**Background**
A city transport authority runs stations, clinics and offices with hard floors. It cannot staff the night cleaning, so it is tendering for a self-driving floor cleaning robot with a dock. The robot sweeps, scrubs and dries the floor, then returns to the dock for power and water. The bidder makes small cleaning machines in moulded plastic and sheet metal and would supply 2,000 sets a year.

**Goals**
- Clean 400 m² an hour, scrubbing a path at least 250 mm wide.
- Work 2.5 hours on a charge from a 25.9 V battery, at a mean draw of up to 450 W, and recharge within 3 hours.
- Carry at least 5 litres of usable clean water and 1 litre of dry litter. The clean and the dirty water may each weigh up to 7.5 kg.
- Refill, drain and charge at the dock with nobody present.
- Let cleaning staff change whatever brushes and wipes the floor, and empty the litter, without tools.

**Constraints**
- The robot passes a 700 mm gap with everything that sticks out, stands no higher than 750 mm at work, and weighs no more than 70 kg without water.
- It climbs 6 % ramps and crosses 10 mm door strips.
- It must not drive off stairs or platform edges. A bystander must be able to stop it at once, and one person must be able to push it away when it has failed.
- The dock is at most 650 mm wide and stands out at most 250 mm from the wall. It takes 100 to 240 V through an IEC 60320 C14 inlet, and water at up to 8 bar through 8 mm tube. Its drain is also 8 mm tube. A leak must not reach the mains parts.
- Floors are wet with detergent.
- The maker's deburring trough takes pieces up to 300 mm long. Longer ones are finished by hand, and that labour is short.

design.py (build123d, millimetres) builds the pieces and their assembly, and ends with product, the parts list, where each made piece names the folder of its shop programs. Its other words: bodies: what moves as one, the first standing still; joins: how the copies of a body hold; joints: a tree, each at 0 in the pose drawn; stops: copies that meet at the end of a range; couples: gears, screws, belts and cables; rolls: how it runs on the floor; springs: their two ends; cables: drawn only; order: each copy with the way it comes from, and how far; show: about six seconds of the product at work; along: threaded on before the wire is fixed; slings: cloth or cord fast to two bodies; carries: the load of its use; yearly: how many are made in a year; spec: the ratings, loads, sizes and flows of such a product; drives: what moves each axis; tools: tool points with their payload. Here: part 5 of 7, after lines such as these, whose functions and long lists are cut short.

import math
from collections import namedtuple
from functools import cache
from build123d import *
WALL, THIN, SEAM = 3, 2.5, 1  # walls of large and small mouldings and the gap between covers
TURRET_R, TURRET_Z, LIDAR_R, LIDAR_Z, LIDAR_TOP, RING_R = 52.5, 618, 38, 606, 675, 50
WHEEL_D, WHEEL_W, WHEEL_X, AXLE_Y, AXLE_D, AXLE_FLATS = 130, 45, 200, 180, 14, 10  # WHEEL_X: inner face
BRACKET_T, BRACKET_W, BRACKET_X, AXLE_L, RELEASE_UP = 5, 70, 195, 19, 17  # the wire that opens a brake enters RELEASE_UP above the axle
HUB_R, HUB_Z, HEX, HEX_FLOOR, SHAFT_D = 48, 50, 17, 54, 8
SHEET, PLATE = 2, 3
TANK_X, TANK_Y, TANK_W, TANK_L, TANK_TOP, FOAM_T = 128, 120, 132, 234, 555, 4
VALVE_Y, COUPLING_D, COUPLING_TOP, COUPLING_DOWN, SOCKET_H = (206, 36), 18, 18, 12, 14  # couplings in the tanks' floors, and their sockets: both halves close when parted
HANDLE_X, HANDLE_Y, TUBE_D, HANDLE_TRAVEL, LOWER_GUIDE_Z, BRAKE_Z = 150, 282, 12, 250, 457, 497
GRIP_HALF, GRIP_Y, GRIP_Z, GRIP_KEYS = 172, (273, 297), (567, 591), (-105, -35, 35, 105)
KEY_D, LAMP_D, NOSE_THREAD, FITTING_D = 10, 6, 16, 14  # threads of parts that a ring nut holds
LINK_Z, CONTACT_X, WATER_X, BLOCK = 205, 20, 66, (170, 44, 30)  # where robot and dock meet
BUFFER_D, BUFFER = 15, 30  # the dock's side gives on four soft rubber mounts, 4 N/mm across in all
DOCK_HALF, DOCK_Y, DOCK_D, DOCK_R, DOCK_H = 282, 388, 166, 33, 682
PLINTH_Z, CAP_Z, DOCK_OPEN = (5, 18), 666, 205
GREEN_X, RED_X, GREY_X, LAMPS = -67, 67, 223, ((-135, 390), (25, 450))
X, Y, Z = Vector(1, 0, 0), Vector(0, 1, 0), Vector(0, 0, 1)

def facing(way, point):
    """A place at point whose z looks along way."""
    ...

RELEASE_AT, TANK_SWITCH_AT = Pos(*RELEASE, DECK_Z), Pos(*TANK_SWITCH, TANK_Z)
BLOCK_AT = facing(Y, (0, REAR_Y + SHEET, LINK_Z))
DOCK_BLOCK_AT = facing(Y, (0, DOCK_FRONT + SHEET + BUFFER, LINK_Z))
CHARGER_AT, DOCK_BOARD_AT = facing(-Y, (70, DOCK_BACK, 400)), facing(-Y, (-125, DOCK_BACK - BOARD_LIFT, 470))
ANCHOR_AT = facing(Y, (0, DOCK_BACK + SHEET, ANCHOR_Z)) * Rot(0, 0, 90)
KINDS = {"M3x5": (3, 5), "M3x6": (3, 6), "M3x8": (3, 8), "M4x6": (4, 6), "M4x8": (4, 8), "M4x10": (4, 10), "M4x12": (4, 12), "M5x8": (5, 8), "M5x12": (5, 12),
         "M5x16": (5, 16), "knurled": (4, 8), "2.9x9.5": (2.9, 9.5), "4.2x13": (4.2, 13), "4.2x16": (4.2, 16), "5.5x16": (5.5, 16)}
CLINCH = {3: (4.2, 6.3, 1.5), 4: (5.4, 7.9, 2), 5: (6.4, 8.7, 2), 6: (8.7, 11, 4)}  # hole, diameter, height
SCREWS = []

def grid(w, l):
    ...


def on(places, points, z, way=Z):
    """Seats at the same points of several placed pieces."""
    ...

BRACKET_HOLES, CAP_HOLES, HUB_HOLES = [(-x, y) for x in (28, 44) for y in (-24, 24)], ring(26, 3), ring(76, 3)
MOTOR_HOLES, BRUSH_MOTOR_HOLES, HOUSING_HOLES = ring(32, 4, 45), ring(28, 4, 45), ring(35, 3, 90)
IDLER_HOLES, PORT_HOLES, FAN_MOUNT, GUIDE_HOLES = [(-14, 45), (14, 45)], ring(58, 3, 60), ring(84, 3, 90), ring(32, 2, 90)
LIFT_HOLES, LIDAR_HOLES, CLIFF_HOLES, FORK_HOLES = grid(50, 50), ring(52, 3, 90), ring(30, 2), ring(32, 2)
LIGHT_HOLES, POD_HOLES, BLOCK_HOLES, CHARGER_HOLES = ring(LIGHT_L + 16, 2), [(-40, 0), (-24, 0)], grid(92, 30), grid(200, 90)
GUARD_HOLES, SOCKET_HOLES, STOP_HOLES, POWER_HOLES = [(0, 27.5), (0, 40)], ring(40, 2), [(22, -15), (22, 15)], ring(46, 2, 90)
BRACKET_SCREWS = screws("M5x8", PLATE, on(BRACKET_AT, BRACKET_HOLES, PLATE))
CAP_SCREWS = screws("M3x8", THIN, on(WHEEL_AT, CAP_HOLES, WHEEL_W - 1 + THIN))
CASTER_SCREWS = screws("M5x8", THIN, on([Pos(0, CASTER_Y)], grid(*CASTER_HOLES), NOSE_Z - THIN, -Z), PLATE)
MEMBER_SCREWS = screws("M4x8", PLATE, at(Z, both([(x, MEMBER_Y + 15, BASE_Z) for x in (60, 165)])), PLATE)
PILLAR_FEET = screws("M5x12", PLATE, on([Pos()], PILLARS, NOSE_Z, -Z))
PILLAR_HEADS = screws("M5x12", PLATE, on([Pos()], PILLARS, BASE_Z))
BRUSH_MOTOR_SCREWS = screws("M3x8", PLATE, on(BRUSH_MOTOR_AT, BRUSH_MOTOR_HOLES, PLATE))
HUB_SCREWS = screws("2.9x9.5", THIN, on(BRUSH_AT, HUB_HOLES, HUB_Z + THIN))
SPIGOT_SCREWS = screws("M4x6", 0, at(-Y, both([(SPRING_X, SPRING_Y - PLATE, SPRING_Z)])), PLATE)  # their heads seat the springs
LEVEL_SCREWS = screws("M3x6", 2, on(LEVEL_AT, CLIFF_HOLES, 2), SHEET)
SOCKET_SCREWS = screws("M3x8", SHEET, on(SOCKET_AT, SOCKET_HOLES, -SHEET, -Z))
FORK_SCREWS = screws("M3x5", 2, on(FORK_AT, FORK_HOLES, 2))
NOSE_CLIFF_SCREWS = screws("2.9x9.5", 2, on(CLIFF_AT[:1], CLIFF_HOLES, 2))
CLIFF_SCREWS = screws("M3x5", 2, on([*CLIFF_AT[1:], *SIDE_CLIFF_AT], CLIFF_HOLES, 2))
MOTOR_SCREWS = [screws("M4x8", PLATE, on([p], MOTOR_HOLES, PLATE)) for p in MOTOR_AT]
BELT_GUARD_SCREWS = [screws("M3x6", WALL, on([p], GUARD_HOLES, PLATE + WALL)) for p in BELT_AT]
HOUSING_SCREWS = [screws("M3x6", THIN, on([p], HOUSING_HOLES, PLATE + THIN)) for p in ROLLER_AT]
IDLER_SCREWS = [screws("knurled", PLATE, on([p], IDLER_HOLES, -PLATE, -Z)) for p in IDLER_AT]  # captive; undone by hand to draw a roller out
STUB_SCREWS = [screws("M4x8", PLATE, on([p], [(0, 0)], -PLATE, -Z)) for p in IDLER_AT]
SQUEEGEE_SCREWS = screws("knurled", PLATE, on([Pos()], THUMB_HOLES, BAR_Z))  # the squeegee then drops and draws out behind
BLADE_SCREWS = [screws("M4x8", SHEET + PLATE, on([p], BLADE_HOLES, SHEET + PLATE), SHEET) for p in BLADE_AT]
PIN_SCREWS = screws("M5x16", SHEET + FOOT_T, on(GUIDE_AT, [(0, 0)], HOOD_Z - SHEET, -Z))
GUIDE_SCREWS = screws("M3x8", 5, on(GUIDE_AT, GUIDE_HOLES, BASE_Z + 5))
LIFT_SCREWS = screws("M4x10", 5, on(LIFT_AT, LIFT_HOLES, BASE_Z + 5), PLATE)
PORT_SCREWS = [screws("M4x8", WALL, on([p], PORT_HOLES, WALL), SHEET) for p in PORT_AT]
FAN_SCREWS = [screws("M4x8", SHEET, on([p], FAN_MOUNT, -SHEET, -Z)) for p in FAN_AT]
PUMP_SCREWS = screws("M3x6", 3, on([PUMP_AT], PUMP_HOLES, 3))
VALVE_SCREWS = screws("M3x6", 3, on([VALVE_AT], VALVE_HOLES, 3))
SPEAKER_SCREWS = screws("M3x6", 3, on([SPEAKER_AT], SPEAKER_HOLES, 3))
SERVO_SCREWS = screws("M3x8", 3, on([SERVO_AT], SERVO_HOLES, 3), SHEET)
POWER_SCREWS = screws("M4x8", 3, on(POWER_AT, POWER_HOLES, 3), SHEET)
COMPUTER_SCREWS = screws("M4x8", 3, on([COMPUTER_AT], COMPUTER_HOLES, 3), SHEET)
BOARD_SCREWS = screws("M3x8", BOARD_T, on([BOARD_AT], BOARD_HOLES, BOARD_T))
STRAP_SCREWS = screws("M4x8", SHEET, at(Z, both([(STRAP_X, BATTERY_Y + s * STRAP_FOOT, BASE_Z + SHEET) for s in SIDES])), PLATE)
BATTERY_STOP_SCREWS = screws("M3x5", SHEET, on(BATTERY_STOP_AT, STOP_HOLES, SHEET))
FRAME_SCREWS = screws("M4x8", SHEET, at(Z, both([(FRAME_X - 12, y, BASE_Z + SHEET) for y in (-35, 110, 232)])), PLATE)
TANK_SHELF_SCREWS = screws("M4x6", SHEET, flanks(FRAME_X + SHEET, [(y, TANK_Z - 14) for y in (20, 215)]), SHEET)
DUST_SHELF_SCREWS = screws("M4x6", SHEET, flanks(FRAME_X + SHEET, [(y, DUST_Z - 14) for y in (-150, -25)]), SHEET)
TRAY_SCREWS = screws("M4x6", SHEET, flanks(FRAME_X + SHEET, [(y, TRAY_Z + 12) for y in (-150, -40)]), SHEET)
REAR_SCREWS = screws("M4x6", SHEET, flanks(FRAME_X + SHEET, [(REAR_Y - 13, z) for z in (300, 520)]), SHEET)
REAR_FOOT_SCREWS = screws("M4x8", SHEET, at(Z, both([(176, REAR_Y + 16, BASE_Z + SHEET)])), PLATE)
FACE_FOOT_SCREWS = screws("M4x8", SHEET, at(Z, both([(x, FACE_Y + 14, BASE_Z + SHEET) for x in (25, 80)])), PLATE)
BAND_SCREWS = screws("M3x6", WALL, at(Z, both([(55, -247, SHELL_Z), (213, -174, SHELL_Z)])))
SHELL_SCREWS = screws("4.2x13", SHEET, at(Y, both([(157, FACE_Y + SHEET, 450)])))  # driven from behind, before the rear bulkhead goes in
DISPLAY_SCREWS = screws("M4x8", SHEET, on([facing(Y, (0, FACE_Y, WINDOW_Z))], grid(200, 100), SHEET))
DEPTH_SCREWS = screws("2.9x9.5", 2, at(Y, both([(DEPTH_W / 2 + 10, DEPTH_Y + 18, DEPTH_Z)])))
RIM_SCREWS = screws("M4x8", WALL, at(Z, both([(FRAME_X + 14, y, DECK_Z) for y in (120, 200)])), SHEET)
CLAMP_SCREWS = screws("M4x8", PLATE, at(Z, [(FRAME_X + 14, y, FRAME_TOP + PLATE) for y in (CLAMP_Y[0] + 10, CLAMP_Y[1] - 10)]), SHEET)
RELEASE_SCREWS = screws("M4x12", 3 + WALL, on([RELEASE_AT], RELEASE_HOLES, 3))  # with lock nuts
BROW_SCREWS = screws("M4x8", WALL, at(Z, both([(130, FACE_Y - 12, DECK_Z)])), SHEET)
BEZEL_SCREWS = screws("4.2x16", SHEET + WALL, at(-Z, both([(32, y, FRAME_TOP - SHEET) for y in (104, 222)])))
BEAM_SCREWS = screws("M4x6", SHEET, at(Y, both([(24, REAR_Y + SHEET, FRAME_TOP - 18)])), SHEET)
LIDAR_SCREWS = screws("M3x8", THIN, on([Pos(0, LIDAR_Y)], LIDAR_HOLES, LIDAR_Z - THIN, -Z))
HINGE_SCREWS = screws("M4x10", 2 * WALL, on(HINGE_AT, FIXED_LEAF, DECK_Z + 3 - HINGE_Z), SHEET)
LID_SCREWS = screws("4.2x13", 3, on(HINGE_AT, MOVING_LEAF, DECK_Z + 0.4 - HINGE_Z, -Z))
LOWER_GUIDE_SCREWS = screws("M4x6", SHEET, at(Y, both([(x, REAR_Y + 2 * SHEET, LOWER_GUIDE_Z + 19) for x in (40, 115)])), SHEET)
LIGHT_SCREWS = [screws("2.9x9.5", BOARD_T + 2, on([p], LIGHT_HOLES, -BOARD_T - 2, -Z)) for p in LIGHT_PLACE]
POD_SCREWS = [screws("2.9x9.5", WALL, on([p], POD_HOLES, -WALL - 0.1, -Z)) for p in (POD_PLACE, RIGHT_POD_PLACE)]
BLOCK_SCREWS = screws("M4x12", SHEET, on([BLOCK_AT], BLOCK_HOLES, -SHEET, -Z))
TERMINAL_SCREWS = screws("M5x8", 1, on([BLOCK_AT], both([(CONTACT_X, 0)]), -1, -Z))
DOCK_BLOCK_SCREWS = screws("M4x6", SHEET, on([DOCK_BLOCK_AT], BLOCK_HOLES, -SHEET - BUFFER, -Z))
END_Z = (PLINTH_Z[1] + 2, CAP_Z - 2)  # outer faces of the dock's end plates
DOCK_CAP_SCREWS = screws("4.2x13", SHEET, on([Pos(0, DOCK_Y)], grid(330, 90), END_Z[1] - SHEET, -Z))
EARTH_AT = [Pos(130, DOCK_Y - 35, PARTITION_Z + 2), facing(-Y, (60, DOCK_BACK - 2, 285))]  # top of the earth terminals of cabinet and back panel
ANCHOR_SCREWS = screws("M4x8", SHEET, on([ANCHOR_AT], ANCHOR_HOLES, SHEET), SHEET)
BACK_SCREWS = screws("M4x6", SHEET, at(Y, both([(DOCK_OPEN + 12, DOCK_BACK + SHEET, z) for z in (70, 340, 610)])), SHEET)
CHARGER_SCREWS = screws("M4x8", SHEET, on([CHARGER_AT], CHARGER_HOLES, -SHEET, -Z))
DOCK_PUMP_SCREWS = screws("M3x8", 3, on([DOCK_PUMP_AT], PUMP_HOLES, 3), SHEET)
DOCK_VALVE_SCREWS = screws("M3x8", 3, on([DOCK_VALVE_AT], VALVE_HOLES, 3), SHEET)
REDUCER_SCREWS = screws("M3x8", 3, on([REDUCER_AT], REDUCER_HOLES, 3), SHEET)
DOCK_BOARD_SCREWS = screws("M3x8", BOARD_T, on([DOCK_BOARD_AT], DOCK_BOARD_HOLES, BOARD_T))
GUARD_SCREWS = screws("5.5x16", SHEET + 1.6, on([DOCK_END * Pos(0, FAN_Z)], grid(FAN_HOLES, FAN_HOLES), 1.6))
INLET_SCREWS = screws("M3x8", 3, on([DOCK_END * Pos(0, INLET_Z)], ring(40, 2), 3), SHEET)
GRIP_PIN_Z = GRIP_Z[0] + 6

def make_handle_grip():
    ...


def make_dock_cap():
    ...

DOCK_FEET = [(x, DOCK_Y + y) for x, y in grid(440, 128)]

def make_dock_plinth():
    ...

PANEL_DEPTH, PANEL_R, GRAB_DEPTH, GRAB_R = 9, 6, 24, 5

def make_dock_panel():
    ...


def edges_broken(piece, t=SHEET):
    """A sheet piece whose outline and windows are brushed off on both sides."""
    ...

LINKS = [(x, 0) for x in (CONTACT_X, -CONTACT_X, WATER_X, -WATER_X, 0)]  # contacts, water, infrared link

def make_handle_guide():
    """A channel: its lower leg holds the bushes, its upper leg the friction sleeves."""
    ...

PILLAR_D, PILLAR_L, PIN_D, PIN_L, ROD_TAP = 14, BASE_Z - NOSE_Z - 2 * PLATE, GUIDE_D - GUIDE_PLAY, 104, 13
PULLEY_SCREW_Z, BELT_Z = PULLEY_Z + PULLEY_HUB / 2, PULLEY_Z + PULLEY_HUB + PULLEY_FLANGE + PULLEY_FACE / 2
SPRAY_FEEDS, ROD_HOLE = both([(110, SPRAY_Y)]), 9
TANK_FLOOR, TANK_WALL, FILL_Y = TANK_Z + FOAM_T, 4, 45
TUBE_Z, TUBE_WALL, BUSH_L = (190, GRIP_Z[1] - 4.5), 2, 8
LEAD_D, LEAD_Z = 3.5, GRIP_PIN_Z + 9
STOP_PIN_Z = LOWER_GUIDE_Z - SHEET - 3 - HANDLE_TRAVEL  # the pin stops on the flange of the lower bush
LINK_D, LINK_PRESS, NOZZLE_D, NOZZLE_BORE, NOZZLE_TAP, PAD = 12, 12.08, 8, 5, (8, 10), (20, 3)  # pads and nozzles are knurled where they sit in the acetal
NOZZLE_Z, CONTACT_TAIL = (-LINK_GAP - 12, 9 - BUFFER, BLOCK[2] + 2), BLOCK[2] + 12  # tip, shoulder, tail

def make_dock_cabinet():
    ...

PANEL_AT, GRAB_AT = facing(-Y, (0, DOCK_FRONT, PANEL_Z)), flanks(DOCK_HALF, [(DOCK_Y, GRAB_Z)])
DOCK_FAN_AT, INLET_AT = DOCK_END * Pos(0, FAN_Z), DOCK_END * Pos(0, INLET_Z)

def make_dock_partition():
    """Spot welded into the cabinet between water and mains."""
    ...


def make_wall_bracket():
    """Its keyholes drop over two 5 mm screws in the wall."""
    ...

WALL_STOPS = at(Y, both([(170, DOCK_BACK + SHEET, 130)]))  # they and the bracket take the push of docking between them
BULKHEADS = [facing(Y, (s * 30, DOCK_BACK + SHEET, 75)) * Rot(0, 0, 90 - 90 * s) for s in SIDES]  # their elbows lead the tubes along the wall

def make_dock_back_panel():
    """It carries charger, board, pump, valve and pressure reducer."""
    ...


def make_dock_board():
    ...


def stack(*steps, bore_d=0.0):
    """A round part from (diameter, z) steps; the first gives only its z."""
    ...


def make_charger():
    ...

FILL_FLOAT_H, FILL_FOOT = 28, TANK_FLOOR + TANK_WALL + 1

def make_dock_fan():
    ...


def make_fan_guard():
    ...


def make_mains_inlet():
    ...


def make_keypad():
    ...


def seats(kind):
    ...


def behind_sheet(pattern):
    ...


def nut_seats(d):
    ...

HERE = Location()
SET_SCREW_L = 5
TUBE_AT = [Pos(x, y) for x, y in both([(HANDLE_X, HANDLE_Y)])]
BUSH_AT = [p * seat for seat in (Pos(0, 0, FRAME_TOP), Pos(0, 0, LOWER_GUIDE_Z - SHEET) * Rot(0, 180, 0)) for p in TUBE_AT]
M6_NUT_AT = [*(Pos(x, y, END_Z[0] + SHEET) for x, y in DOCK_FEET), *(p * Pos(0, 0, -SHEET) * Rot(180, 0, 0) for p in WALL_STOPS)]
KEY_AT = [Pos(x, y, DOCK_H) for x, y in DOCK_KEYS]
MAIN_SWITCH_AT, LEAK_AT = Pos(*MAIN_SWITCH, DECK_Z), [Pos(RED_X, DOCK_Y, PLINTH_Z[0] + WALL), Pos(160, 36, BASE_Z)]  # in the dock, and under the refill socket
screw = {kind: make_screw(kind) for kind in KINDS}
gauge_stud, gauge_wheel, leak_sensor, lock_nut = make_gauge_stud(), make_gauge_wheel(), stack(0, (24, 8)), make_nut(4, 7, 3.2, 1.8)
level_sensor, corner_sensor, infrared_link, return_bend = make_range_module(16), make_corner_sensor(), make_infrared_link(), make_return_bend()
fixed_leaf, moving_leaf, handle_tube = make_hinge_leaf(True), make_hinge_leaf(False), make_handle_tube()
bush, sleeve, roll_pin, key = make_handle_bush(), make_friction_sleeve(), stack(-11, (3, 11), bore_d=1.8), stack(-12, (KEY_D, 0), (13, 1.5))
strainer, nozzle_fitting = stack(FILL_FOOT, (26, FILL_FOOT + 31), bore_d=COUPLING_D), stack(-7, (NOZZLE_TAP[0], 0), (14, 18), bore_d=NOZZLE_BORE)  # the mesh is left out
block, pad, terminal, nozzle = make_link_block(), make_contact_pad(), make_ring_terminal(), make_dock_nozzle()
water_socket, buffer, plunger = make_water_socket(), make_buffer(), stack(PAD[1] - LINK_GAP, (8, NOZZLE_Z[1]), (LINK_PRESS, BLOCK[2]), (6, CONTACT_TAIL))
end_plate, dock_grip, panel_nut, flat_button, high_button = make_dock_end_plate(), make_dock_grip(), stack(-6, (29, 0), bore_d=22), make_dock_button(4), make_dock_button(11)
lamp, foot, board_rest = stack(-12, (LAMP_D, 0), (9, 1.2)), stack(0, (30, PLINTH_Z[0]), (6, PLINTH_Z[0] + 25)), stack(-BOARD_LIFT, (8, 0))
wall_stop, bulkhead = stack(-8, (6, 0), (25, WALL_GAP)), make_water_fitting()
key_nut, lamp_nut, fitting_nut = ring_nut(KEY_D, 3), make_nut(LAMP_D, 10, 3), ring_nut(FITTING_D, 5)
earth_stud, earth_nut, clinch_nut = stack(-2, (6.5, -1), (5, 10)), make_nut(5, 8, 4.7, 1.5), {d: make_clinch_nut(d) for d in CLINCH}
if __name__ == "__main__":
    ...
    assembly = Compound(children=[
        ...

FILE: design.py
        HERE * make_handle_guide(),  # Handle guide-1
        *[p * bush for p in BUSH_AT],  # Handle bush
        *[p * Pos(0, 0, BRAKE_Z) * sleeve for p in TUBE_AT],  # Friction sleeve
        *[p * Pos(0, 0, TUBE_Z[0]) * handle_tube for p in TUBE_AT],  # Handle tube
        facing(-X, (HANDLE_X - TUBE_D / 2, HANDLE_Y, LEAD_Z)) * stack(-TUBE_WALL, (LEAD_D, 0.2), (5, 1.2), bore_d=2.6),  # Wire sleeve-1
        HERE * make_handle_grip(),  # Handle grip-1
        *[p * facing(way, (0, y, z)) * roll_pin for way, y, z in ((Y, 3, GRIP_PIN_Z), (X, 0, STOP_PIN_Z)) for p in TUBE_AT],  # Spring pin
        *[Pos(x, sum(GRIP_Y) / 2, GRIP_Z[1]) * key for x in GRIP_KEYS],  # Handle key
        *[Pos(x, sum(GRIP_Y) / 2, GRIP_Z[1] - THIN) * key_nut for x in GRIP_KEYS],  # Key nut
        *[p * block for p in (BLOCK_AT, DOCK_BLOCK_AT)],  # Link block
        *[p * pad for p in on([BLOCK_AT], LINKS[:2], 0)],  # Contact pad
        *[p * terminal for p in (*TERMINAL_SCREWS.seats, *EARTH_AT)],  # Ring terminal
        *[p * water_socket for p in on([BLOCK_AT], LINKS[2:4], 0)],  # Water socket
        *[p * infrared_link for p in (BLOCK_AT, DOCK_BLOCK_AT * facing(-Z, (0, 0, BLOCK[2])))],  # Infrared link
        HERE * make_dock_cabinet(),  # Dock cabinet-1
        Pos(0, DOCK_Y, END_Z[0]) * end_plate,  # Dock end plate-1
        Pos(0, DOCK_Y, END_Z[1]) * Rot(0, 180, 0) * end_plate,  # Dock end plate-2
        HERE * make_dock_cap(),  # Dock cap-1
        HERE * make_dock_plinth(),  # Dock plinth-1
        HERE * edges_broken(make_dock_back_panel()),  # Dock back panel-1
        HERE * make_dock_partition(),  # Dock partition-1
        ANCHOR_AT * make_wall_bracket(),  # Wall bracket-1
        *[p * leak_sensor for p in LEAK_AT],  # Leak sensor
        PANEL_AT * make_dock_panel(),  # Dock panel-1
        PANEL_AT * Pos(0, 0, 2 - PANEL_DEPTH) * make_keypad(),  # Dock keypad-1
        *[p * dock_grip for p in GRAB_AT],  # Dock grip
        KEY_AT[0] * high_button,  # Start button-1
        KEY_AT[1] * high_button,  # Off button-1
        *[p * flat_button for p in KEY_AT[2:]],  # Service button
        *[Pos(x, y, DOCK_H) * lamp for x, y in LAMPS],  # Pilot lamp
        *[facing(-Z, (x, y, DOCK_H - WALL)) * lamp_nut for x, y in LAMPS],  # Lamp nut
        DOCK_FAN_AT * Pos(0, 0, -SHEET) * make_dock_fan(),  # Dock fan-1
        DOCK_FAN_AT * make_fan_guard(),  # Fan guard-1
        INLET_AT * make_mains_inlet(),  # Mains inlet-1
        CHARGER_AT * make_charger(),  # Charger-1
        DOCK_BOARD_AT * make_dock_board(),  # Dock board-1
        *[p * plunger for p in on([DOCK_BLOCK_AT], LINKS[:2], 0)],  # Spring contact
        *[p * nozzle for p in on([DOCK_BLOCK_AT], LINKS[2:4], 0)],  # Dock nozzle
        *[p * nozzle_fitting for p in on([DOCK_BLOCK_AT], LINKS[2:4], NOZZLE_Z[2])],  # Nozzle fitting
        *[p * buffer for p in on([DOCK_BLOCK_AT], BLOCK_HOLES, 0)],  # Buffer
        *[Pos(x, y) * foot for x, y in DOCK_FEET],  # Dock foot
        *[p * wall_stop for p in WALL_STOPS],  # Wall stop
        *[p * bulkhead for p in BULKHEADS],  # Water fitting
        *[p * Pos(0, 0, -SHEET) * fitting_nut for p in (*BULKHEADS, TANK_SWITCH_AT)],  # Fitting nut
        *[p * earth_stud for p in EARTH_AT],  # Earth stud
        *[p * earth_nut for p in EARTH_AT],  # Earth nut
        *[p * clinch_nut[3] for p in nut_seats(3)],  # Clinch nut M3
        *[p * clinch_nut[4] for p in nut_seats(4)],  # Clinch nut M4
        *[p * clinch_nut[5] for p in nut_seats(5)],  # Clinch nut M5
        *[p * clinch_nut[6] for p in M6_NUT_AT],  # Clinch nut M6
        *[p * screw["M3x5"] for p in seats("M3x5")],  # Screw M3x5
        *[p * screw["M3x6"] for p in seats("M3x6")],  # Screw M3x6
        *[p * screw["M3x8"] for p in seats("M3x8")],  # Screw M3x8
        *[p * screw["M4x6"] for p in seats("M4x6")],  # Screw M4x6
        *[p * screw["M4x8"] for p in seats("M4x8")],  # Screw M4x8
        *[p * screw["M4x10"] for p in seats("M4x10")],  # Screw M4x10
        *[p * screw["M4x12"] for p in seats("M4x12")],  # Screw M4x12
        *[p * screw["M5x8"] for p in seats("M5x8")],  # Screw M5x8
        *[p * screw["M5x12"] for p in seats("M5x12")],  # Screw M5x12
        *[p * screw["M5x16"] for p in seats("M5x16")],  # Screw M5x16
        *[p * screw["knurled"] for p in seats("knurled")],  # Screw knurled
        *[p * screw["2.9x9.5"] for p in seats("2.9x9.5")],  # Screw 2.9x9.5
        *[p * screw["4.2x13"] for p in seats("4.2x13")],  # Screw 4.2x13
        *[p * screw["4.2x16"] for p in seats("4.2x16")],  # Screw 4.2x16
        *[p * screw["5.5x16"] for p in seats("5.5x16")],  # Screw 5.5x16
    ])


# ---------------------------------------------------------------- product
def c(name, *numbers):
    """The names of copies."""
    return [f"{name}-{n}" for n in numbers or (1,)]


def one(*names):
    return [f"{name}-1" for name in names]


def named(*patterns, part=slice(None)):
    """The names of the screws of these patterns."""
    names = []
    for pattern in patterns:
        alike = [p for p in SCREWS if p.kind == pattern.kind]
        before = sum(len(p.seats) for p in alike[:[p is pattern for p in alike].index(True)])
        names += c(f"Screw {pattern.kind}", *range(before + 1, before + len(pattern.seats) + 1))[part]
    return names


def nuts(*patterns, part=slice(None)):
    """(name, place) of the clinch nuts behind these patterns."""
    found = []
    for pattern in patterns:
        d = KINDS[pattern.kind][0]
        earlier = SCREWS[:[p is pattern for p in SCREWS].index(True)]
        before = sum(len(behind_sheet(p)) for p in earlier if KINDS[p.kind][0] == d)
        found += [(f"Clinch nut M{d}-{n}", place) for n, place in enumerate(behind_sheet(pattern), before + 1)][part]
    return found


def half(k, count):
    """The left or the right half of a pattern."""
    return slice(k * count, (k + 1) * count)


def xyz(v):
    return [round(n, 4) + 0.0 for n in v]


def put(copies, way=Z, travel=60):
    return {"put": copies if isinstance(copies, list) else [copies if copies[0] == "@" or copies[-1].isdigit() else f"{copies}-1"], "from": xyz(way), "travel": travel}


def led(copies, *moves):
    return {"put": copies, "path": [xyz(move) for move in moves]}


def by_way(placed, travel):
    """A step for each set of these (name, place) that goes in the same way."""
    ways = {}
    for name, place in placed:
        ways.setdefault(tuple(xyz(place.z_axis.direction)), []).append(name)
    return [put(names, way, travel) for way, names in ways.items()]


def drive_in(*patterns, part=slice(None), travel=0):
    return by_way([pair for p in patterns for pair in zip(named(p, part=part), p.seats[part])], travel or KINDS[patterns[0].kind][1] + 1)


def nutted(host):
    """A sheet piece, and its clinch nuts pressed in."""
    return [put(host), *by_way(CLINCHED[f"{host}-1"], 5)]


def group(name, steps, way=Z, travel=60):
    return [{"group": name, "steps": steps}, put("@" + name, way, travel)]


def made(material, finish, *names, **more):
    return {n: {"folder": n.lower().replace(" ", "_"), "material": material, "finish": finish, **more} for n in names}


def unit(name, material, finish, grams, *threads):
    return {"bought": name, "material": material, "finish": finish, "grams": grams, **({"threads": [t for ts in threads for t in ts]} if threads else {})}


PITCH = {3: 0.5, 4: 0.7, 5: 0.8, 6: 1, 8: 1.25, 10: 0.75, 14: 1.5, 16: 1, 18: 1.5, 22: 1.5}


def thread(d, z0, z1, points=((0, 0),), male=False):
    return [{"male": male, "d": d, "pitch": PITCH[d], "from": xyz((x, y, z0)), "to": xyz((x, y, z1))} for x, y in points]


SILVER, BLACK, GLOSS, GREY, COAT = "#c9cbcf paint", "#1b1b1d plastic", "#0a0a0c plastic", "#323335 plastic", "#4a4d52 paint"
HUB_MOTOR = "hub servo motor 5 inch, 24 V 150 W, 6.5 N m, Hall sensors, 1024-line encoder and spring-applied brake of 6 N m with a hand release by wire, polyurethane tyre"
BRAKE_RELEASE = "quarter-turn control for two Bowden wires, with a detent at each end, 1 NC and 1 NO"
GAUGE_WHEEL = "ball bearing guide wheel 32 x 10 on an M5 stud, stainless, polyurethane tread, 150 N"
DUST_FLAP = "push-on non-return flap for a 30 pipe"
CASTER = "swivel castor, top plate 68 x 68, 75 x 32 polyurethane, 75 kg"
BRUSH_MOTOR = "side brush motor with planetary gears, 36 across, 24 V 24 W, 110 rpm, 1.5 N m"
ROLLER_MOTOR = "roller motor with planetary gears, 42 across, 24 V 100 W, 840 rpm, 0.85 N m"
MOP_MOTOR = "mop motor with planetary gears, 42 across, 24 V 65 W, 420 rpm, 0.8 N m"
ACTUATOR = "lead screw linear actuator 24 V 10 W, 300 N, 10 mm/s, stroke 35, self-locking, with end switches and Hall pulses"
STOP = "emergency stop button 22 mm, 34 mm head, twist release, 2 NC"
HINGE = "torque hinge 40 wide, long leaf, 2.5 N m, with a stop at 85 degrees"
BALL_FLOAT = "ball float shut-off for a 32 suction pipe, ball 38"
FILL_VALVE = "bottom-entry float fill valve M18, 270 high, 8 bar"
PULLEY_THREAD = [{"male": False, "d": 4, "pitch": PITCH[4], "from": [0, 8, PULLEY_SCREW_Z], "to": [0, SHAFT_D / 2, PULLEY_SCREW_Z]}]
BUTTON_THREAD = thread(22, 0, -13, male=True)

PIECES = {
    **made("PC-ABS", SILVER, "Lid", "Left side plate", "Right side plate"),
    **made("ABS", SILVER, "Left pod", "Right pod", "Waist band", "Hub cap"),
    **made("PC-ABS V0", "#bfc1c5 paint", "Dock cap"),
    **made("PC-ABS", GLOSS, "Front shell", "Battery door"),
    **made("PC", "#1d1e28 plastic", "Face window"),
    **made("PC", "#e6f02a plastic", "Light lens"),
    **made("ABS", "#e9b41c plastic", "Lidar ring"),
    **made("ABS", "#232427 plastic", "Top rim", "Lidar bezel", "Handle grip"),
    **made("ABS V0", BLACK, "Dock plinth", "Dock panel", "Dock grip"),
    **made("ABS", GREY, "Rear plate", "Left skirt", "Right skirt", "Dust box", "Dust lid", "Hose port", "Brush hub", "Belt guard", "Squeegee channel"),
    **made("PVC", GREY, "Battery rail"),
    **made("PP", GREY, "Bumper"),
    **made("HDPE", "#9cc3e0 plastic", "Clean tank"),
    **made("HDPE", "#8a8d90 plastic", "Dirty tank", "Standpipe"),
    **made("mild steel S235", COAT, "Base plate", "Cross member", "Nose plate", "Wheel bracket"),
    **made("galvanised steel DX51D", "zinc steel", "Left side frame", "Right side frame", "Face bulkhead", "Rear bulkhead", "Handle guide", "Tank shelf", "Dust shelf",
           "Electronics tray", "Lidar beam", "Battery strap", "Battery stop", "Tank clamp", "Dock back panel", "Wall bracket"),
    **made("steel DC01", "#b4b6ba paint", "Dock cabinet", "Dock end plate", "Dock partition"),
    **made("stainless steel 304", "stainless steel", "Sweep hood", "Sweep drive cheek", "Sweep idler cheek", "Deck hood", "Deck drive cheek", "Deck idler cheek",
           "Mop hood", "Mop drive cheek", "Mop idler cheek", "Idler cap", "Roller door", "Lift hat", "Squeegee bar", "Blade strip", "Pin foot", "Bumper spring", "Deck spring"),
    **made("stainless steel 304", "stainless steel", "Squeegee spring", folder="bumper_spring"),
    **made("stainless steel 303", "stainless steel", "Dog shaft", "Stub axle", "Guide pin", "Dock nozzle"),
    **made("free-cutting steel 11SMnPb30", "zinc steel", "Pillar", "Brush coupler"),
    **made("aluminium 6061-T6", "aluminium", "Bearing housing"),
    **made("structural steel S355", "nickel", "Handle tube"),
    **made("brass C360", "nickel", "Contact pad"),
    **made("acetal (POM)", BLACK, "Link block"),
    **made("rubber NBR", "#b5532a rubber", "Front blade", "Rear blade", "Plain blade", "Side seal", "Gasket", "Clamp pad"),
    **made("foam", "black foam", "Foam strip", "Battery pad", "Dust seal"),
    **made("FR4", "green", "Power board", "Dock board"),
    **made("FR4", "white", "Light board"),
    "Hub motor stator": unit(HUB_MOTOR, "steel", "steel", 1650, thread(AXLE_D, -5, -AXLE_L, male=True)),
    "Hub motor wheel": unit(HUB_MOTOR, "aluminium", "#151515 plastic", 1250, thread(3, WHEEL_W - 1, WHEEL_W - 8, CAP_HOLES)),
    "Brake release": unit(BRAKE_RELEASE, "zinc", "black steel", 110),
    "Release nut": {"bought": "ISO10511 M4"},
    "Release knob": unit(BRAKE_RELEASE, "PA6", "#e9b41c plastic", 14),
    "Gauge stud": unit(GAUGE_WHEEL, "stainless steel", "stainless steel", 6, thread(5, 0, -PLATE, male=True)),
    "Gauge wheel": unit(GAUGE_WHEEL, "TPU", "#55585c plastic", 15),
    "Axle nut": {"bought": "ISO4035 M14x1.5"},
    "Caster plate": unit(CASTER, "zinc steel", "zinc steel", 140),
    "Caster fork": unit(CASTER, "zinc steel", "zinc steel", 170),
    "Caster wheel": unit(CASTER, "PA6", BLACK, 130),
    "Brush motor": unit(BRUSH_MOTOR, "steel", "zinc steel", 397, thread(3, 0, -7, BRUSH_MOTOR_HOLES)),
    "Brush motor shaft": unit(BRUSH_MOTOR, "steel C45", "steel", 11),
    "Roller motor": unit(ROLLER_MOTOR, "steel", "zinc steel", 630, thread(4, 0, -8, MOTOR_HOLES)),
    "Roller motor shaft": unit(ROLLER_MOTOR, "steel C45", "steel", 25),
    "Mop motor": unit(MOP_MOTOR, "steel", "zinc steel", 630, thread(4, 0, -8, MOTOR_HOLES)),
    "Mop motor shaft": unit(MOP_MOTOR, "steel C45", "steel", 25),
    "Bristle ring": unit("tufted side brush ring 300, nylon bristles", "PA6", "#111111 plastic", 130),
    "Sweep roller": unit("tufted roller brush 70 x 300, black nylon on a PP core", "PP", BLACK, 290),
    "Scrub roller": unit("tufted roller brush 70 x 300, white nylon on a PP core", "PP", "#ecece6 plastic", 330),
    "Mop roller": unit("microfibre roller 54 x 300 on a PP core", "PP", "#7fa6c9 plastic", 220),
    "Motor pulley": unit("flanged motor pulley with hub, 24 round teeth at 3 mm, 10.3 between flanges, bore 8", "aluminium 6061", "aluminium", 14.3, PULLEY_THREAD),
    "Roller pulley": unit("flanged roller pulley with hub, 30 round teeth at 3 mm, 10.3 between flanges, bore 8", "aluminium 6061", "aluminium", 24.3, PULLEY_THREAD),
    "Belt": {**unit("timing belt round-tooth 3 mm, 9 wide, endless, 225 long, 75 teeth", "rubber", "black rubber", 4.4), "flexible": True},
    "Bearing inner ring": {"bought": "BEARING 608"},
    "Bearing outer ring": {"bought": "BEARING 608"},
    "Shaft seal": unit("lip seal 12 x 22 x 7, DIN 3760, NBR", "rubber NBR", "black rubber", 4.1),
    "Dog pin": {"bought": "ISO2338 4x26"},
    "Set screw": {"bought": f"ISO4026 M4x{SET_SCREW_L}"},
    "Shoulder screw": unit("pan head screw with shoulder DIN 923, M6 x 6, stainless", "stainless steel", "stainless steel", 8, thread(6, 0, -9, male=True)),
    "Shoulder nut": {"bought": "ISO4032 M6"},
    "Bumper washer": unit("large washer 8.4 x 20 x 2, stainless", "stainless steel", "stainless steel", 4),
    "Float screw": unit("shoulder screw 6 x 20, M5, ISO 7379, stainless", "stainless steel", "stainless steel", 8.5, thread(5, -2.4, -9.5, male=True)),
    "Deck screw": unit("shoulder screw 6 x 50, M5, stainless", "stainless steel", "stainless steel", 15, thread(5, -2.4, -9.5, male=True)),
    "Deck washer": unit("large washer 6.4 x 18 x 2, stainless", "stainless steel", "stainless steel", 3.5),
    "Spring guide": unit("flanged polymer plain bush 6 x 13 x 28", "acetal", "#e8e2c8 plastic", 4.6),
    "Pivot bush": unit("flanged polymer plain bush 8 x 10 x 4", "acetal", "#e8e2c8 plastic", 0.3),
    "End spring": unit("multi-turn wave spring that clings to an 8 shaft, stainless, 8 free, 1.5 solid, 3 N/mm", "stainless spring steel 301", "stainless steel", 0.4),
    "Squeegee pin": unit("shoulder screw 8 x 60, M6, ISO 7379, stainless", "stainless steel", "stainless steel", 31, thread(6, -2.5, -11, male=True)),
    "Squeegee bush": unit("flanged polymer plain bush 8 x 14 x 26", "acetal", "#e8e2c8 plastic", 4),
    "Insert": {"bought": "INSERT M4x6"},
    "Pilot pin": unit("self-clinching pilot pin 6 x 10, flush knurled head", "stainless steel", "stainless steel", 2.3),
    "Spring pin": unit("slotted spring pin 3 x 22, ISO 8752, stainless", "stainless steel", "stainless steel", 1),
    "Magnet": {"bought": "MAGNET 12x3"},
    "Standoff": {"bought": "STANDOFF M3x10"},
    "Board rest": unit("self-adhesive nylon board support 8 x 8", "PA6", "#e4e4e0 plastic", 0.5),
    "Bumper sensor": unit("slotted photo sensor 5 V, 10 mm gap", "PC", BLACK, 4),
    "Nose sensor": unit("infrared obstacle sensor 5 V, 16 mm", "PC", GLOSS, 6, thread(NOSE_THREAD, 0, -7, male=True)),
    "Cliff sensor": unit("infrared cliff sensor 5 V, switched output", "PC", BLACK, 8),
    "Side cliff sensor": unit("infrared cliff sensor 5 V, switched output, side looking", "PC", BLACK, 10),
    "Level sensor": unit("capacitive water level sensor 5 V", "ABS", BLACK, 12),
    "Spray bar": unit("spray bar 290, ten jets of 0.8, two M5 ports", "aluminium", "aluminium", 80, thread(5, 0, -7, [(x, 0) for x, _ in SPRAY_FEEDS])),
    "Spray fitting": unit("water fitting for 4 mm tube, long M5 thread", "brass", "nickel", 8, thread(5, 0, -8, male=True)),
    "Guide bush": unit("flanged polymer plain bush 12 x 70", "acetal", "#e8e2c8 plastic", 28),
    "Floating bush": unit("flanged polymer floating bush 12 x 70, 1.5 of float each way", "acetal", "#e8e2c8 plastic", 25),
    "Lift actuator": unit(ACTUATOR, "aluminium", "black steel", 420),
    "Lift rod": unit(ACTUATOR, "stainless steel", "stainless steel", 60, thread(5, 0, ROD_TAP)),
    "Wet hose": unit("stretch suction hose, bore 25, with rubber cuffs", "TPU", "#55585c plastic", 55),
    "Dust hose": unit("stretch suction hose, bore 38, with rubber cuffs", "TPU", "#55585c plastic", 70),
    "Dust blower": unit("brushless vacuum blower 24 V 200 W, 15 kPa, with driver", "aluminium", "aluminium", 780, thread(4, 0, 9, FAN_MOUNT)),
    "Wet blower": unit("brushless bypass blower 24 V 120 W, 6 kPa, with driver", "aluminium", "aluminium", 780, thread(4, 0, 9, FAN_MOUNT)),
    "Exhaust hose": unit("rubber hose 29 x 33, 70 long", "rubber EPDM", "black rubber", 17),
    "Pump": unit("diaphragm pump 24 V 15 W", "PP", BLACK, 290),
    "Valve": unit("solenoid water valve 24 V 5 W, shut without current", "PA6", "#e4e4e0 plastic", 110),
    "Pressure reducer": unit("water pressure reducer with double check valve, 10 bar in, set to 1 bar, for 8 mm tube", "acetal", "#e4e4e0 plastic", 70),
    "Tank switch": unit("sealed plunger switch M14, 1 NO, switches at 1.5 of its 4 of travel", "brass", "nickel", 20, thread(FITTING_D, 0, -20, male=True)),
    "Speaker": unit("speaker 57 mm, 8 ohm 3 W", "steel", "black steel", 60),
    "Servo driver": unit("dual hub servo driver 24 V, 2 x 15 A, CAN", "aluminium", "black steel", 330),
    "Computer": unit("fanless navigation computer 12 V 25 W with radios, inertial sensor and CAN", "aluminium", "aluminium", 680),
    "Battery": unit("lithium battery pack 25.9 V 55 Ah with protection board, thermistor, switch input and plug, 60 A", "aluminium", "#23477e paint", 8000),
    "Main fuse": unit("covered fuse block with a 60 A MIDI fuse and a minus stud, 58 V", "PA6", BLACK, 45),
    "Contactor": unit("sealed DC contactor 100 A, coil 24 V 2 W, with mirror contact", "PA6", BLACK, 150),
    "Main switch": unit("latching push button 22 mm, sealed, 1 NO", "stainless steel", "stainless steel", 40, BUTTON_THREAD),
    "Vented plug": unit("barbed tank plug 100 with a vent, EPDM", "rubber EPDM", "black rubber", 55),
    "Tank plug": unit("barbed tank plug 100, EPDM", "rubber EPDM", "black rubber", 55),
    "Tank handle": unit("weld-on bridge handle 84, HDPE", "HDPE", BLACK, 14),

    "Tank coupling": unit("self-closing spin-weld tank coupling 18", "HDPE", "#e4e4e0 plastic", 10, thread(COUPLING_D, FOAM_T + TANK_WALL, COUPLING_TOP, male=True)),
    "Drain coupling": unit("self-closing spin-weld tank coupling 18, flush inside", "HDPE", "#e4e4e0 plastic", 8),
    "Tank socket": unit("flanged self-closing seat with seal and valve for a tank coupling 18, for 8 mm tube, 10 bar", "acetal", "#e4e4e0 plastic", 10, thread(3, 0, 7, SOCKET_HOLES)),
    "Strainer": unit("screw-on mesh strainer M18, 26 x 31", "PP", "#e4e4e0 plastic", 4, thread(COUPLING_D, FILL_FOOT, FILL_FOOT + 10)),
    "Return bend": unit("push-fit return bend for 32 pipe, EPDM, 85 Shore A", "rubber EPDM", "black rubber", 28),
    "Debris basket": unit("push-on mesh debris basket 50 x 150", "PP", "#e4e4e0 plastic", 20),
    "Float cage": unit(BALL_FLOAT, "PP", "#e4e4e0 plastic", 12),
    "Float ball": unit(BALL_FLOAT, "PP", "#e4e4e0 plastic", 8),
    "Fill valve": unit(FILL_VALVE, "acetal", "#e4e4e0 plastic", 90, thread(COUPLING_D, FILL_FOOT, FILL_FOOT + 10)),
    "Fill float": unit(FILL_VALVE, "PP", "#2456a6 plastic", 12),
    "Dust bag": unit("fleece dust bag 1.4 l with rubber collar", "felt", "#efece2 felt", 25),
    "Flap seat": unit(DUST_FLAP, "TPE", BLACK, 2),
    "Dust flap": unit(DUST_FLAP, "PP", BLACK, 1),
    "Dust filter": unit("pleated filter cartridge 76 x 100, H11", "felt", "#efece2 felt", 60),
    "Display": unit("LCD module 11.6 inch, 12 V 6 W", "glass", GLOSS, 520, thread(4, 0, 8, grid(200, 100))),
    "Depth camera": unit("depth camera, USB 5 V 3 W", "aluminium", GLOSS, 70),
    "Colour camera": unit("barrel camera 14 mm, USB 5 V", "aluminium", GLOSS, 10),
    "Corner sensor": unit("time-of-flight cliff and range sensor in a 26 mm barrel, 2 m, 100 Hz, 5 V, analogue output", "PC", GLOSS, 18),
    "Left pod camera": unit("flank depth camera, left, USB 5 V", "PC", GLOSS, 25),
    "Right pod camera": unit("flank depth camera, right, USB 5 V", "PC", GLOSS, 25),
    "Lidar": unit("dome lidar 360 degrees, class 1, 12 V 7 W, Ethernet", "aluminium", GLOSS, 265, thread(3, LIDAR_Z, LIDAR_Z + 8, LIDAR_HOLES)),
    "Stop switch": unit(STOP, "PA6", BLACK, 42, BUTTON_THREAD),
    "Stop button": unit(STOP, "PA6", "#d81e22 plastic", 9),
    "Panel nut": unit("fixing ring M22 x 1.5", "PA6", BLACK, 3, thread(22, 0, -6)),
    "Hinge fixed leaf": unit(HINGE, "zinc", "black steel", 35),
    "Hinge moving leaf": unit(HINGE, "zinc", "black steel", 38),
    "Handle bush": unit("slit polymer clip bush 12 x 14 for 2 mm sheet", "acetal", "#e8e2c8 plastic", 1),
    "Friction sleeve": unit("rubber friction ring for a 12 tube, in a 14 hole", "rubber NBR", "black rubber", 0.7),
    "Wire sleeve": unit("flanged silicone sleeve 3.5 x 2.6", "silicone", "black rubber", 0.1),
    "Handle key": unit("push button M10, 1 NO", "stainless steel", "stainless steel", 4, thread(KEY_D, 0, -12, male=True)),
    "Ring terminal": unit("ring terminal M5, 4 mm2, flag type", "copper", "tin", 2),
    "Water socket": unit("self-closing water coupling 12 with funnel and seal, opened by an 8 mm nozzle", "acetal", "#e4e4e0 plastic", 6),
    "Infrared link": unit("infrared transceiver in a 12 mm barrel, 5 V", "PC", GLOSS, 5),
    "Nozzle fitting": unit("push-in fitting M8 for 8 mm tube, 10 bar", "brass", "nickel", 14, thread(NOZZLE_TAP[0], 0, -7, male=True)),
    "Leak sensor": unit("self-adhesive water leak sensor 5 V", "ABS", BLACK, 8),
    "Dock keypad": unit("control panel 80 x 80 with display and six keys, 5 V", "PC", GLOSS, 45),
    "Start button": unit("push button 22 mm, green, 1 NO", "PA6", "#12995a plastic", 25, BUTTON_THREAD),
    "Off button": unit("push button 22 mm, red, 1 NC", "PA6", "#d81e22 plastic", 25, BUTTON_THREAD),
    "Service button": unit("flat metal push button 22 mm, 1 NO", "stainless steel", "#8f9296 paint", 40, BUTTON_THREAD),
    "Pilot lamp": unit("LED indicator M6, 5 V", "brass", "#55585c paint", 2, thread(LAMP_D, 0, -12, male=True)),
    "Dock fan": unit("fan 80 x 80 x 25, 24 V 2 W", "PBT-GF30", BLACK, 80),
    "Fan guard": unit("wire fan guard 80", "steel", "chrome", 18),
    "Mains inlet": unit("IEC 60320 C14 inlet, 250 V 10 A", "PA6", BLACK, 18),
    "Charger": unit("enclosed lithium charger 100-240 V, 29.5 V 25 A, 750 W, with fuse and thermal cut-out", "aluminium", "aluminium", 2800, thread(4, 0, 7, CHARGER_HOLES)),
    "Spring contact": unit("sprung charging contact with a knurled 12 mm barrel, 35 A, travel 8", "brass", "gold", 45),
    "Buffer": unit("anti-vibration bobbin 15 x 30, 40 Shore A, M4 male and female", "rubber", "black rubber", 10.7, thread(4, 0, 10, male=True), thread(4, -BUFFER, 4 - BUFFER)),
    "Dock foot": unit("threaded glide 30 x 5, steel stud M6 x 25", "zinc steel", BLACK, 12, thread(6, PLINTH_Z[0], PLINTH_Z[0] + 25, male=True)),
    "Wall stop": unit("rubber stop 25 x 25, stud M6 x 8", "rubber", "black rubber", 17, thread(6, 0, -8, male=True)),
    "Water fitting": unit("push-in bulkhead elbow for 8 mm tube", "acetal", "#e4e4e0 plastic", 8, thread(FITTING_D, 0, -16, male=True)),
    **{f"{name} nut": unit(f"fixing ring M{d} x {PITCH[d]}", "brass", "nickel", grams, thread(d, 0, -high))
       for name, d, high, grams in (("Sensor", NOSE_THREAD, 3, 3), ("Key", KEY_D, 3, 2), ("Fitting", FITTING_D, 5, 4))},
    "Lamp nut": {"bought": "ISO4035 M6"},
    "Grommet": unit("cable grommet for a 20 hole in 3 mm sheet", "rubber EPDM", "black rubber", 1),
    "Small grommet": unit("cable grommet for a 16 hole in 2 mm sheet", "rubber EPDM", "black rubber", 0.7),
    "Hose clamp": unit("ear clamp 42, 7 wide", "stainless steel", "stainless steel", 6),
    "Exhaust clamp": unit("ear clamp 33, 7 wide", "stainless steel", "stainless steel", 5),
    "Earth stud": unit("earthing weld stud M5 x 12", "mild steel S235", "copper", 1.6, thread(5, 0, 10, male=True)),
    "Earth nut": {"bought": "ISO7040 M5"},
    **{f"Clinch nut M{d}": {"bought": f"CLINCH M{d}"} for d in CLINCH},
    **{f"Screw {kind}": {"bought": f"ISO7380 {kind}" if kind[0] == "M" else f"TAPPING {kind}"} for kind in KINDS if kind != "knurled"},
    "Screw knurled": unit("captive knurled thumb screw M4 x 8, head 16 x 8", "stainless steel 303", "stainless steel", 13, thread(4, -PLATE, -8, male=True)),
}

HAND = ("left", "right")
ROLLERS, ROLLER_PIECES = ("sweep roller", "scrub roller", "mop roller"), one("Sweep roller", "Scrub roller", "Mop roller")
MOTORS = [(*c("Roller motor", k), *c("Roller motor shaft", k)) for k in (1, 2)] + [("Mop motor-1", "Mop motor shaft-1")]
PLATES, SKIRTS, PODS = one("Left side plate", "Right side plate"), one("Left skirt", "Right skirt"), one("Left pod", "Right pod")
TRAY_STANDOFFS, DOCK_STANDOFFS, BASE_GROMMETS = c("Standoff", *range(1, 7)), c("Standoff", *range(7, 11)), c("Grommet", *range(1, 8))
BASE_PINS, FRAME_PINS = c("Pilot pin", *range(1, 9)), [c("Pilot pin", *range(9, 15)), c("Pilot pin", *range(15, 21))]
IDLERS, LIFTED = [*c("Roller door", 1, 2), "Idler cap-1"], {"sweep": "sweep head", "deck": "deck"}
POD_CAMERAS, FRAMES = one("Left pod camera", "Right pod camera"), one("Left side frame", "Right side frame")
PLATE_MAGNET, SKIRT_MAGNET, REAR_MAGNET = [c("Magnet", 3, 4, 5, 6), c("Magnet", 7, 8, 9, 10)], [c("Magnet", 11, 12, 13), c("Magnet", 14, 15, 16)], c("Magnet", 17, 18, 19, 20)
SHELL_MAGNET, DOOR_MAGNET = c("Magnet", 21, 22), c("Magnet", 23, 24)
M6_NUTS = [(f"Clinch nut M6-{n}", place) for n, place in enumerate(M6_NUT_AT, 1)]
CLINCHED = {
    "Base plate-1": nuts(LIFT_SCREWS, STRAP_SCREWS, FRAME_SCREWS, REAR_FOOT_SCREWS, FACE_FOOT_SCREWS),
    "Cross member-1": nuts(MEMBER_SCREWS),
    "Nose plate-1": nuts(CASTER_SCREWS, SPIGOT_SCREWS),
    "Sweep hood-1": nuts(PORT_SCREWS[0], *BLADE_SCREWS),
    "Left side frame-1": nuts(RIM_SCREWS, part=half(0, 2)) + nuts(CLAMP_SCREWS),
    "Right side frame-1": nuts(RIM_SCREWS, part=half(1, 2)),
    "Face bulkhead-1": nuts(BROW_SCREWS),
    "Rear bulkhead-1": nuts(REAR_SCREWS, HINGE_SCREWS, LOWER_GUIDE_SCREWS, LEVEL_SCREWS),
    "Tank shelf-1": nuts(TANK_SHELF_SCREWS, PORT_SCREWS[2]),
    "Dust shelf-1": nuts(DUST_SHELF_SCREWS, PORT_SCREWS[1], SERVO_SCREWS),
    "Electronics tray-1": nuts(TRAY_SCREWS, COMPUTER_SCREWS, POWER_SCREWS),
    "Lidar beam-1": nuts(BEAM_SCREWS),
    "Dock cabinet-1": nuts(INLET_SCREWS, BACK_SCREWS),
    "Dock end plate-1": M6_NUTS[:4],
    "Dock back panel-1": nuts(DOCK_PUMP_SCREWS, DOCK_VALVE_SCREWS, REDUCER_SCREWS, ANCHOR_SCREWS) + M6_NUTS[4:],
}


def nuts_in(*hosts):
    return [name for host in hosts for name, _ in CLINCHED[f"{host}-1"]]


def bearing(k):
    return [f"Bearing inner ring-{k}", f"Bearing outer ring-{k}"]


def standing(k):
    """What stands still of the drive of roller k."""
    return [MOTORS[k][0], IDLERS[k], *(f"{n}-{k + 1}" for n in ("Belt", "Belt guard", "Bearing housing", "Shaft seal", "Stub axle", "End spring")),
            *c("Bearing outer ring", 3 * k + 1, 3 * k + 2), *c("Bearing inner ring", 3 * k + 3), *named(MOTOR_SCREWS[k], HOUSING_SCREWS[k], BELT_GUARD_SCREWS[k], IDLER_SCREWS[k], STUB_SCREWS[k])]


BODIES = {
    "chassis": one("Base plate"),
    "caster fork": one("Caster fork"),
    "caster wheel": one("Caster wheel"),
    "bumper": [*one("Bumper", "Nose sensor", "Sensor nut", "Cliff sensor"), *named(NOSE_CLIFF_SCREWS)],
    "sweep rod": one("Lift rod", "Float screw"),
    "deck rod": ["Lift rod-2", *one("Deck screw", "Deck washer", "Spring guide")],
    "sweep head": [*one("Sweep hood", "Sweep drive cheek", "Sweep idler cheek", "Lift hat", "Hose port"), *nuts_in("Sweep hood"), *standing(0),
                   *(x for n in ("Plain blade", "Blade strip", "Side seal", "Guide pin", "Pin foot", "Gauge stud") for x in c(n, 1, 2)),
                   *named(*BLADE_SCREWS, PORT_SCREWS[0]), *named(PIN_SCREWS, part=half(0, 2))],
    "deck": [*one("Deck hood", "Deck drive cheek", "Deck idler cheek", "Spray bar", "Deck spring"), *c("Guide pin", 3, 4), *c("Pin foot", 3, 4), *standing(1),
             *(x for n in ("Spray fitting", "Squeegee bush", "Squeegee spring") for x in c(n, 1, 2)), *c("Shoulder screw", 5, 6, 7, 8), *c("Shoulder nut", 7, 8, 9, 10),
             *named(PIN_SCREWS, part=half(1, 2))],
    "mop head": [*one("Mop hood", "Mop drive cheek", "Mop idler cheek"), *c("Pivot bush", 1, 2), *standing(2)],
    "squeegee": [*one("Squeegee channel", "Front blade", "Rear blade", "Squeegee bar"), *c("Insert", 1, 2), *c("Squeegee pin", 1, 2), *c("Shoulder nut", 5, 6), *named(SQUEEGEE_SCREWS)],
    "float ball": one("Float ball"),
    "fill float": one("Fill float"),
    "dust flap": one("Dust flap"),
    "brake release": one("Release knob"),
    "lid": [*one("Lid"), *c("Hinge moving leaf", 1, 2), *named(LID_SCREWS)],
    "handle": [*one("Handle grip", "Wire sleeve"), *c("Handle tube", 1, 2), *c("Spring pin", 1, 2, 3, 4), *c("Handle key", 1, 2, 3, 4), *c("Key nut", 1, 2, 3, 4)],
    "stop button": one("Stop button"),
    "dock": [*one("Dock cabinet", "Dock cap", "Dock plinth", "Dock back panel", "Dock panel", "Dock keypad", "Start button", "Off button", "Dock fan", "Fan guard",
                  "Mains inlet", "Charger", "Dock board", "Dock partition", "Wall bracket", "Leak sensor", "Pressure reducer"), "Link block-2", "Infrared link-2",
             *c("Ring terminal", 3, 4), "Pump-2", "Valve-2", *nuts_in("Dock cabinet", "Dock end plate", "Dock back panel"),
             *c("Panel nut", 2, 3, 4, 5), *DOCK_STANDOFFS, *c("Dock foot", 1, 2, 3, 4), *c("Buffer", 1, 2, 3, 4), *c("Small grommet", 2, 3, 4, 5),
             *(x for n in ("Dock end plate", "Dock grip", "Service button", "Pilot lamp", "Spring contact", "Dock nozzle", "Wall stop", "Water fitting", "Lamp nut", "Fitting nut",
                           "Earth stud", "Earth nut", "Nozzle fitting") for x in c(n, 1, 2)), *named(ANCHOR_SCREWS, REDUCER_SCREWS),
             *named(DOCK_BLOCK_SCREWS, DOCK_CAP_SCREWS, BACK_SCREWS, CHARGER_SCREWS, DOCK_PUMP_SCREWS, DOCK_VALVE_SCREWS, DOCK_BOARD_SCREWS, GUARD_SCREWS, INLET_SCREWS)],
}
for k, hand in enumerate(HAND):
    BODIES[f"{hand} wheel"] = [f"Hub motor wheel-{k + 1}", f"Hub cap-{k + 1}", *named(CAP_SCREWS, part=half(k, 3))]
    BODIES[f"{hand} gauge wheel"] = [f"Gauge wheel-{k + 1}"]
    BODIES[f"{hand} brush"] = [*(f"{n}-{k + 1}" for n in ("Brush motor shaft", "Brush coupler", "Set screw", "Brush hub", "Bristle ring", "Magnet")), *named(HUB_SCREWS, part=half(k, 3))]
for k, roller in enumerate(ROLLERS):
    BODIES[roller] = [ROLLER_PIECES[k], *(f"{n}-{k + 1}" for n in ("Dog shaft", "Dog pin", "Roller pulley")), f"Set screw-{k + 6}",
                      *c("Bearing inner ring", 3 * k + 1, 3 * k + 2), *c("Bearing outer ring", 3 * k + 3)]
    BODIES[f"{roller} motor"] = [MOTORS[k][1], f"Motor pulley-{k + 1}", f"Set screw-{k + 3}"]


def joint(name, kind, parent, point, axis, moves=None, **more):
    return {"name": name, "type": kind, "on": parent, "moves": moves or name, "at": xyz(point), "axis": xyz(axis), **more}


CARRIERS = ("sweep head", "deck", "mop head")
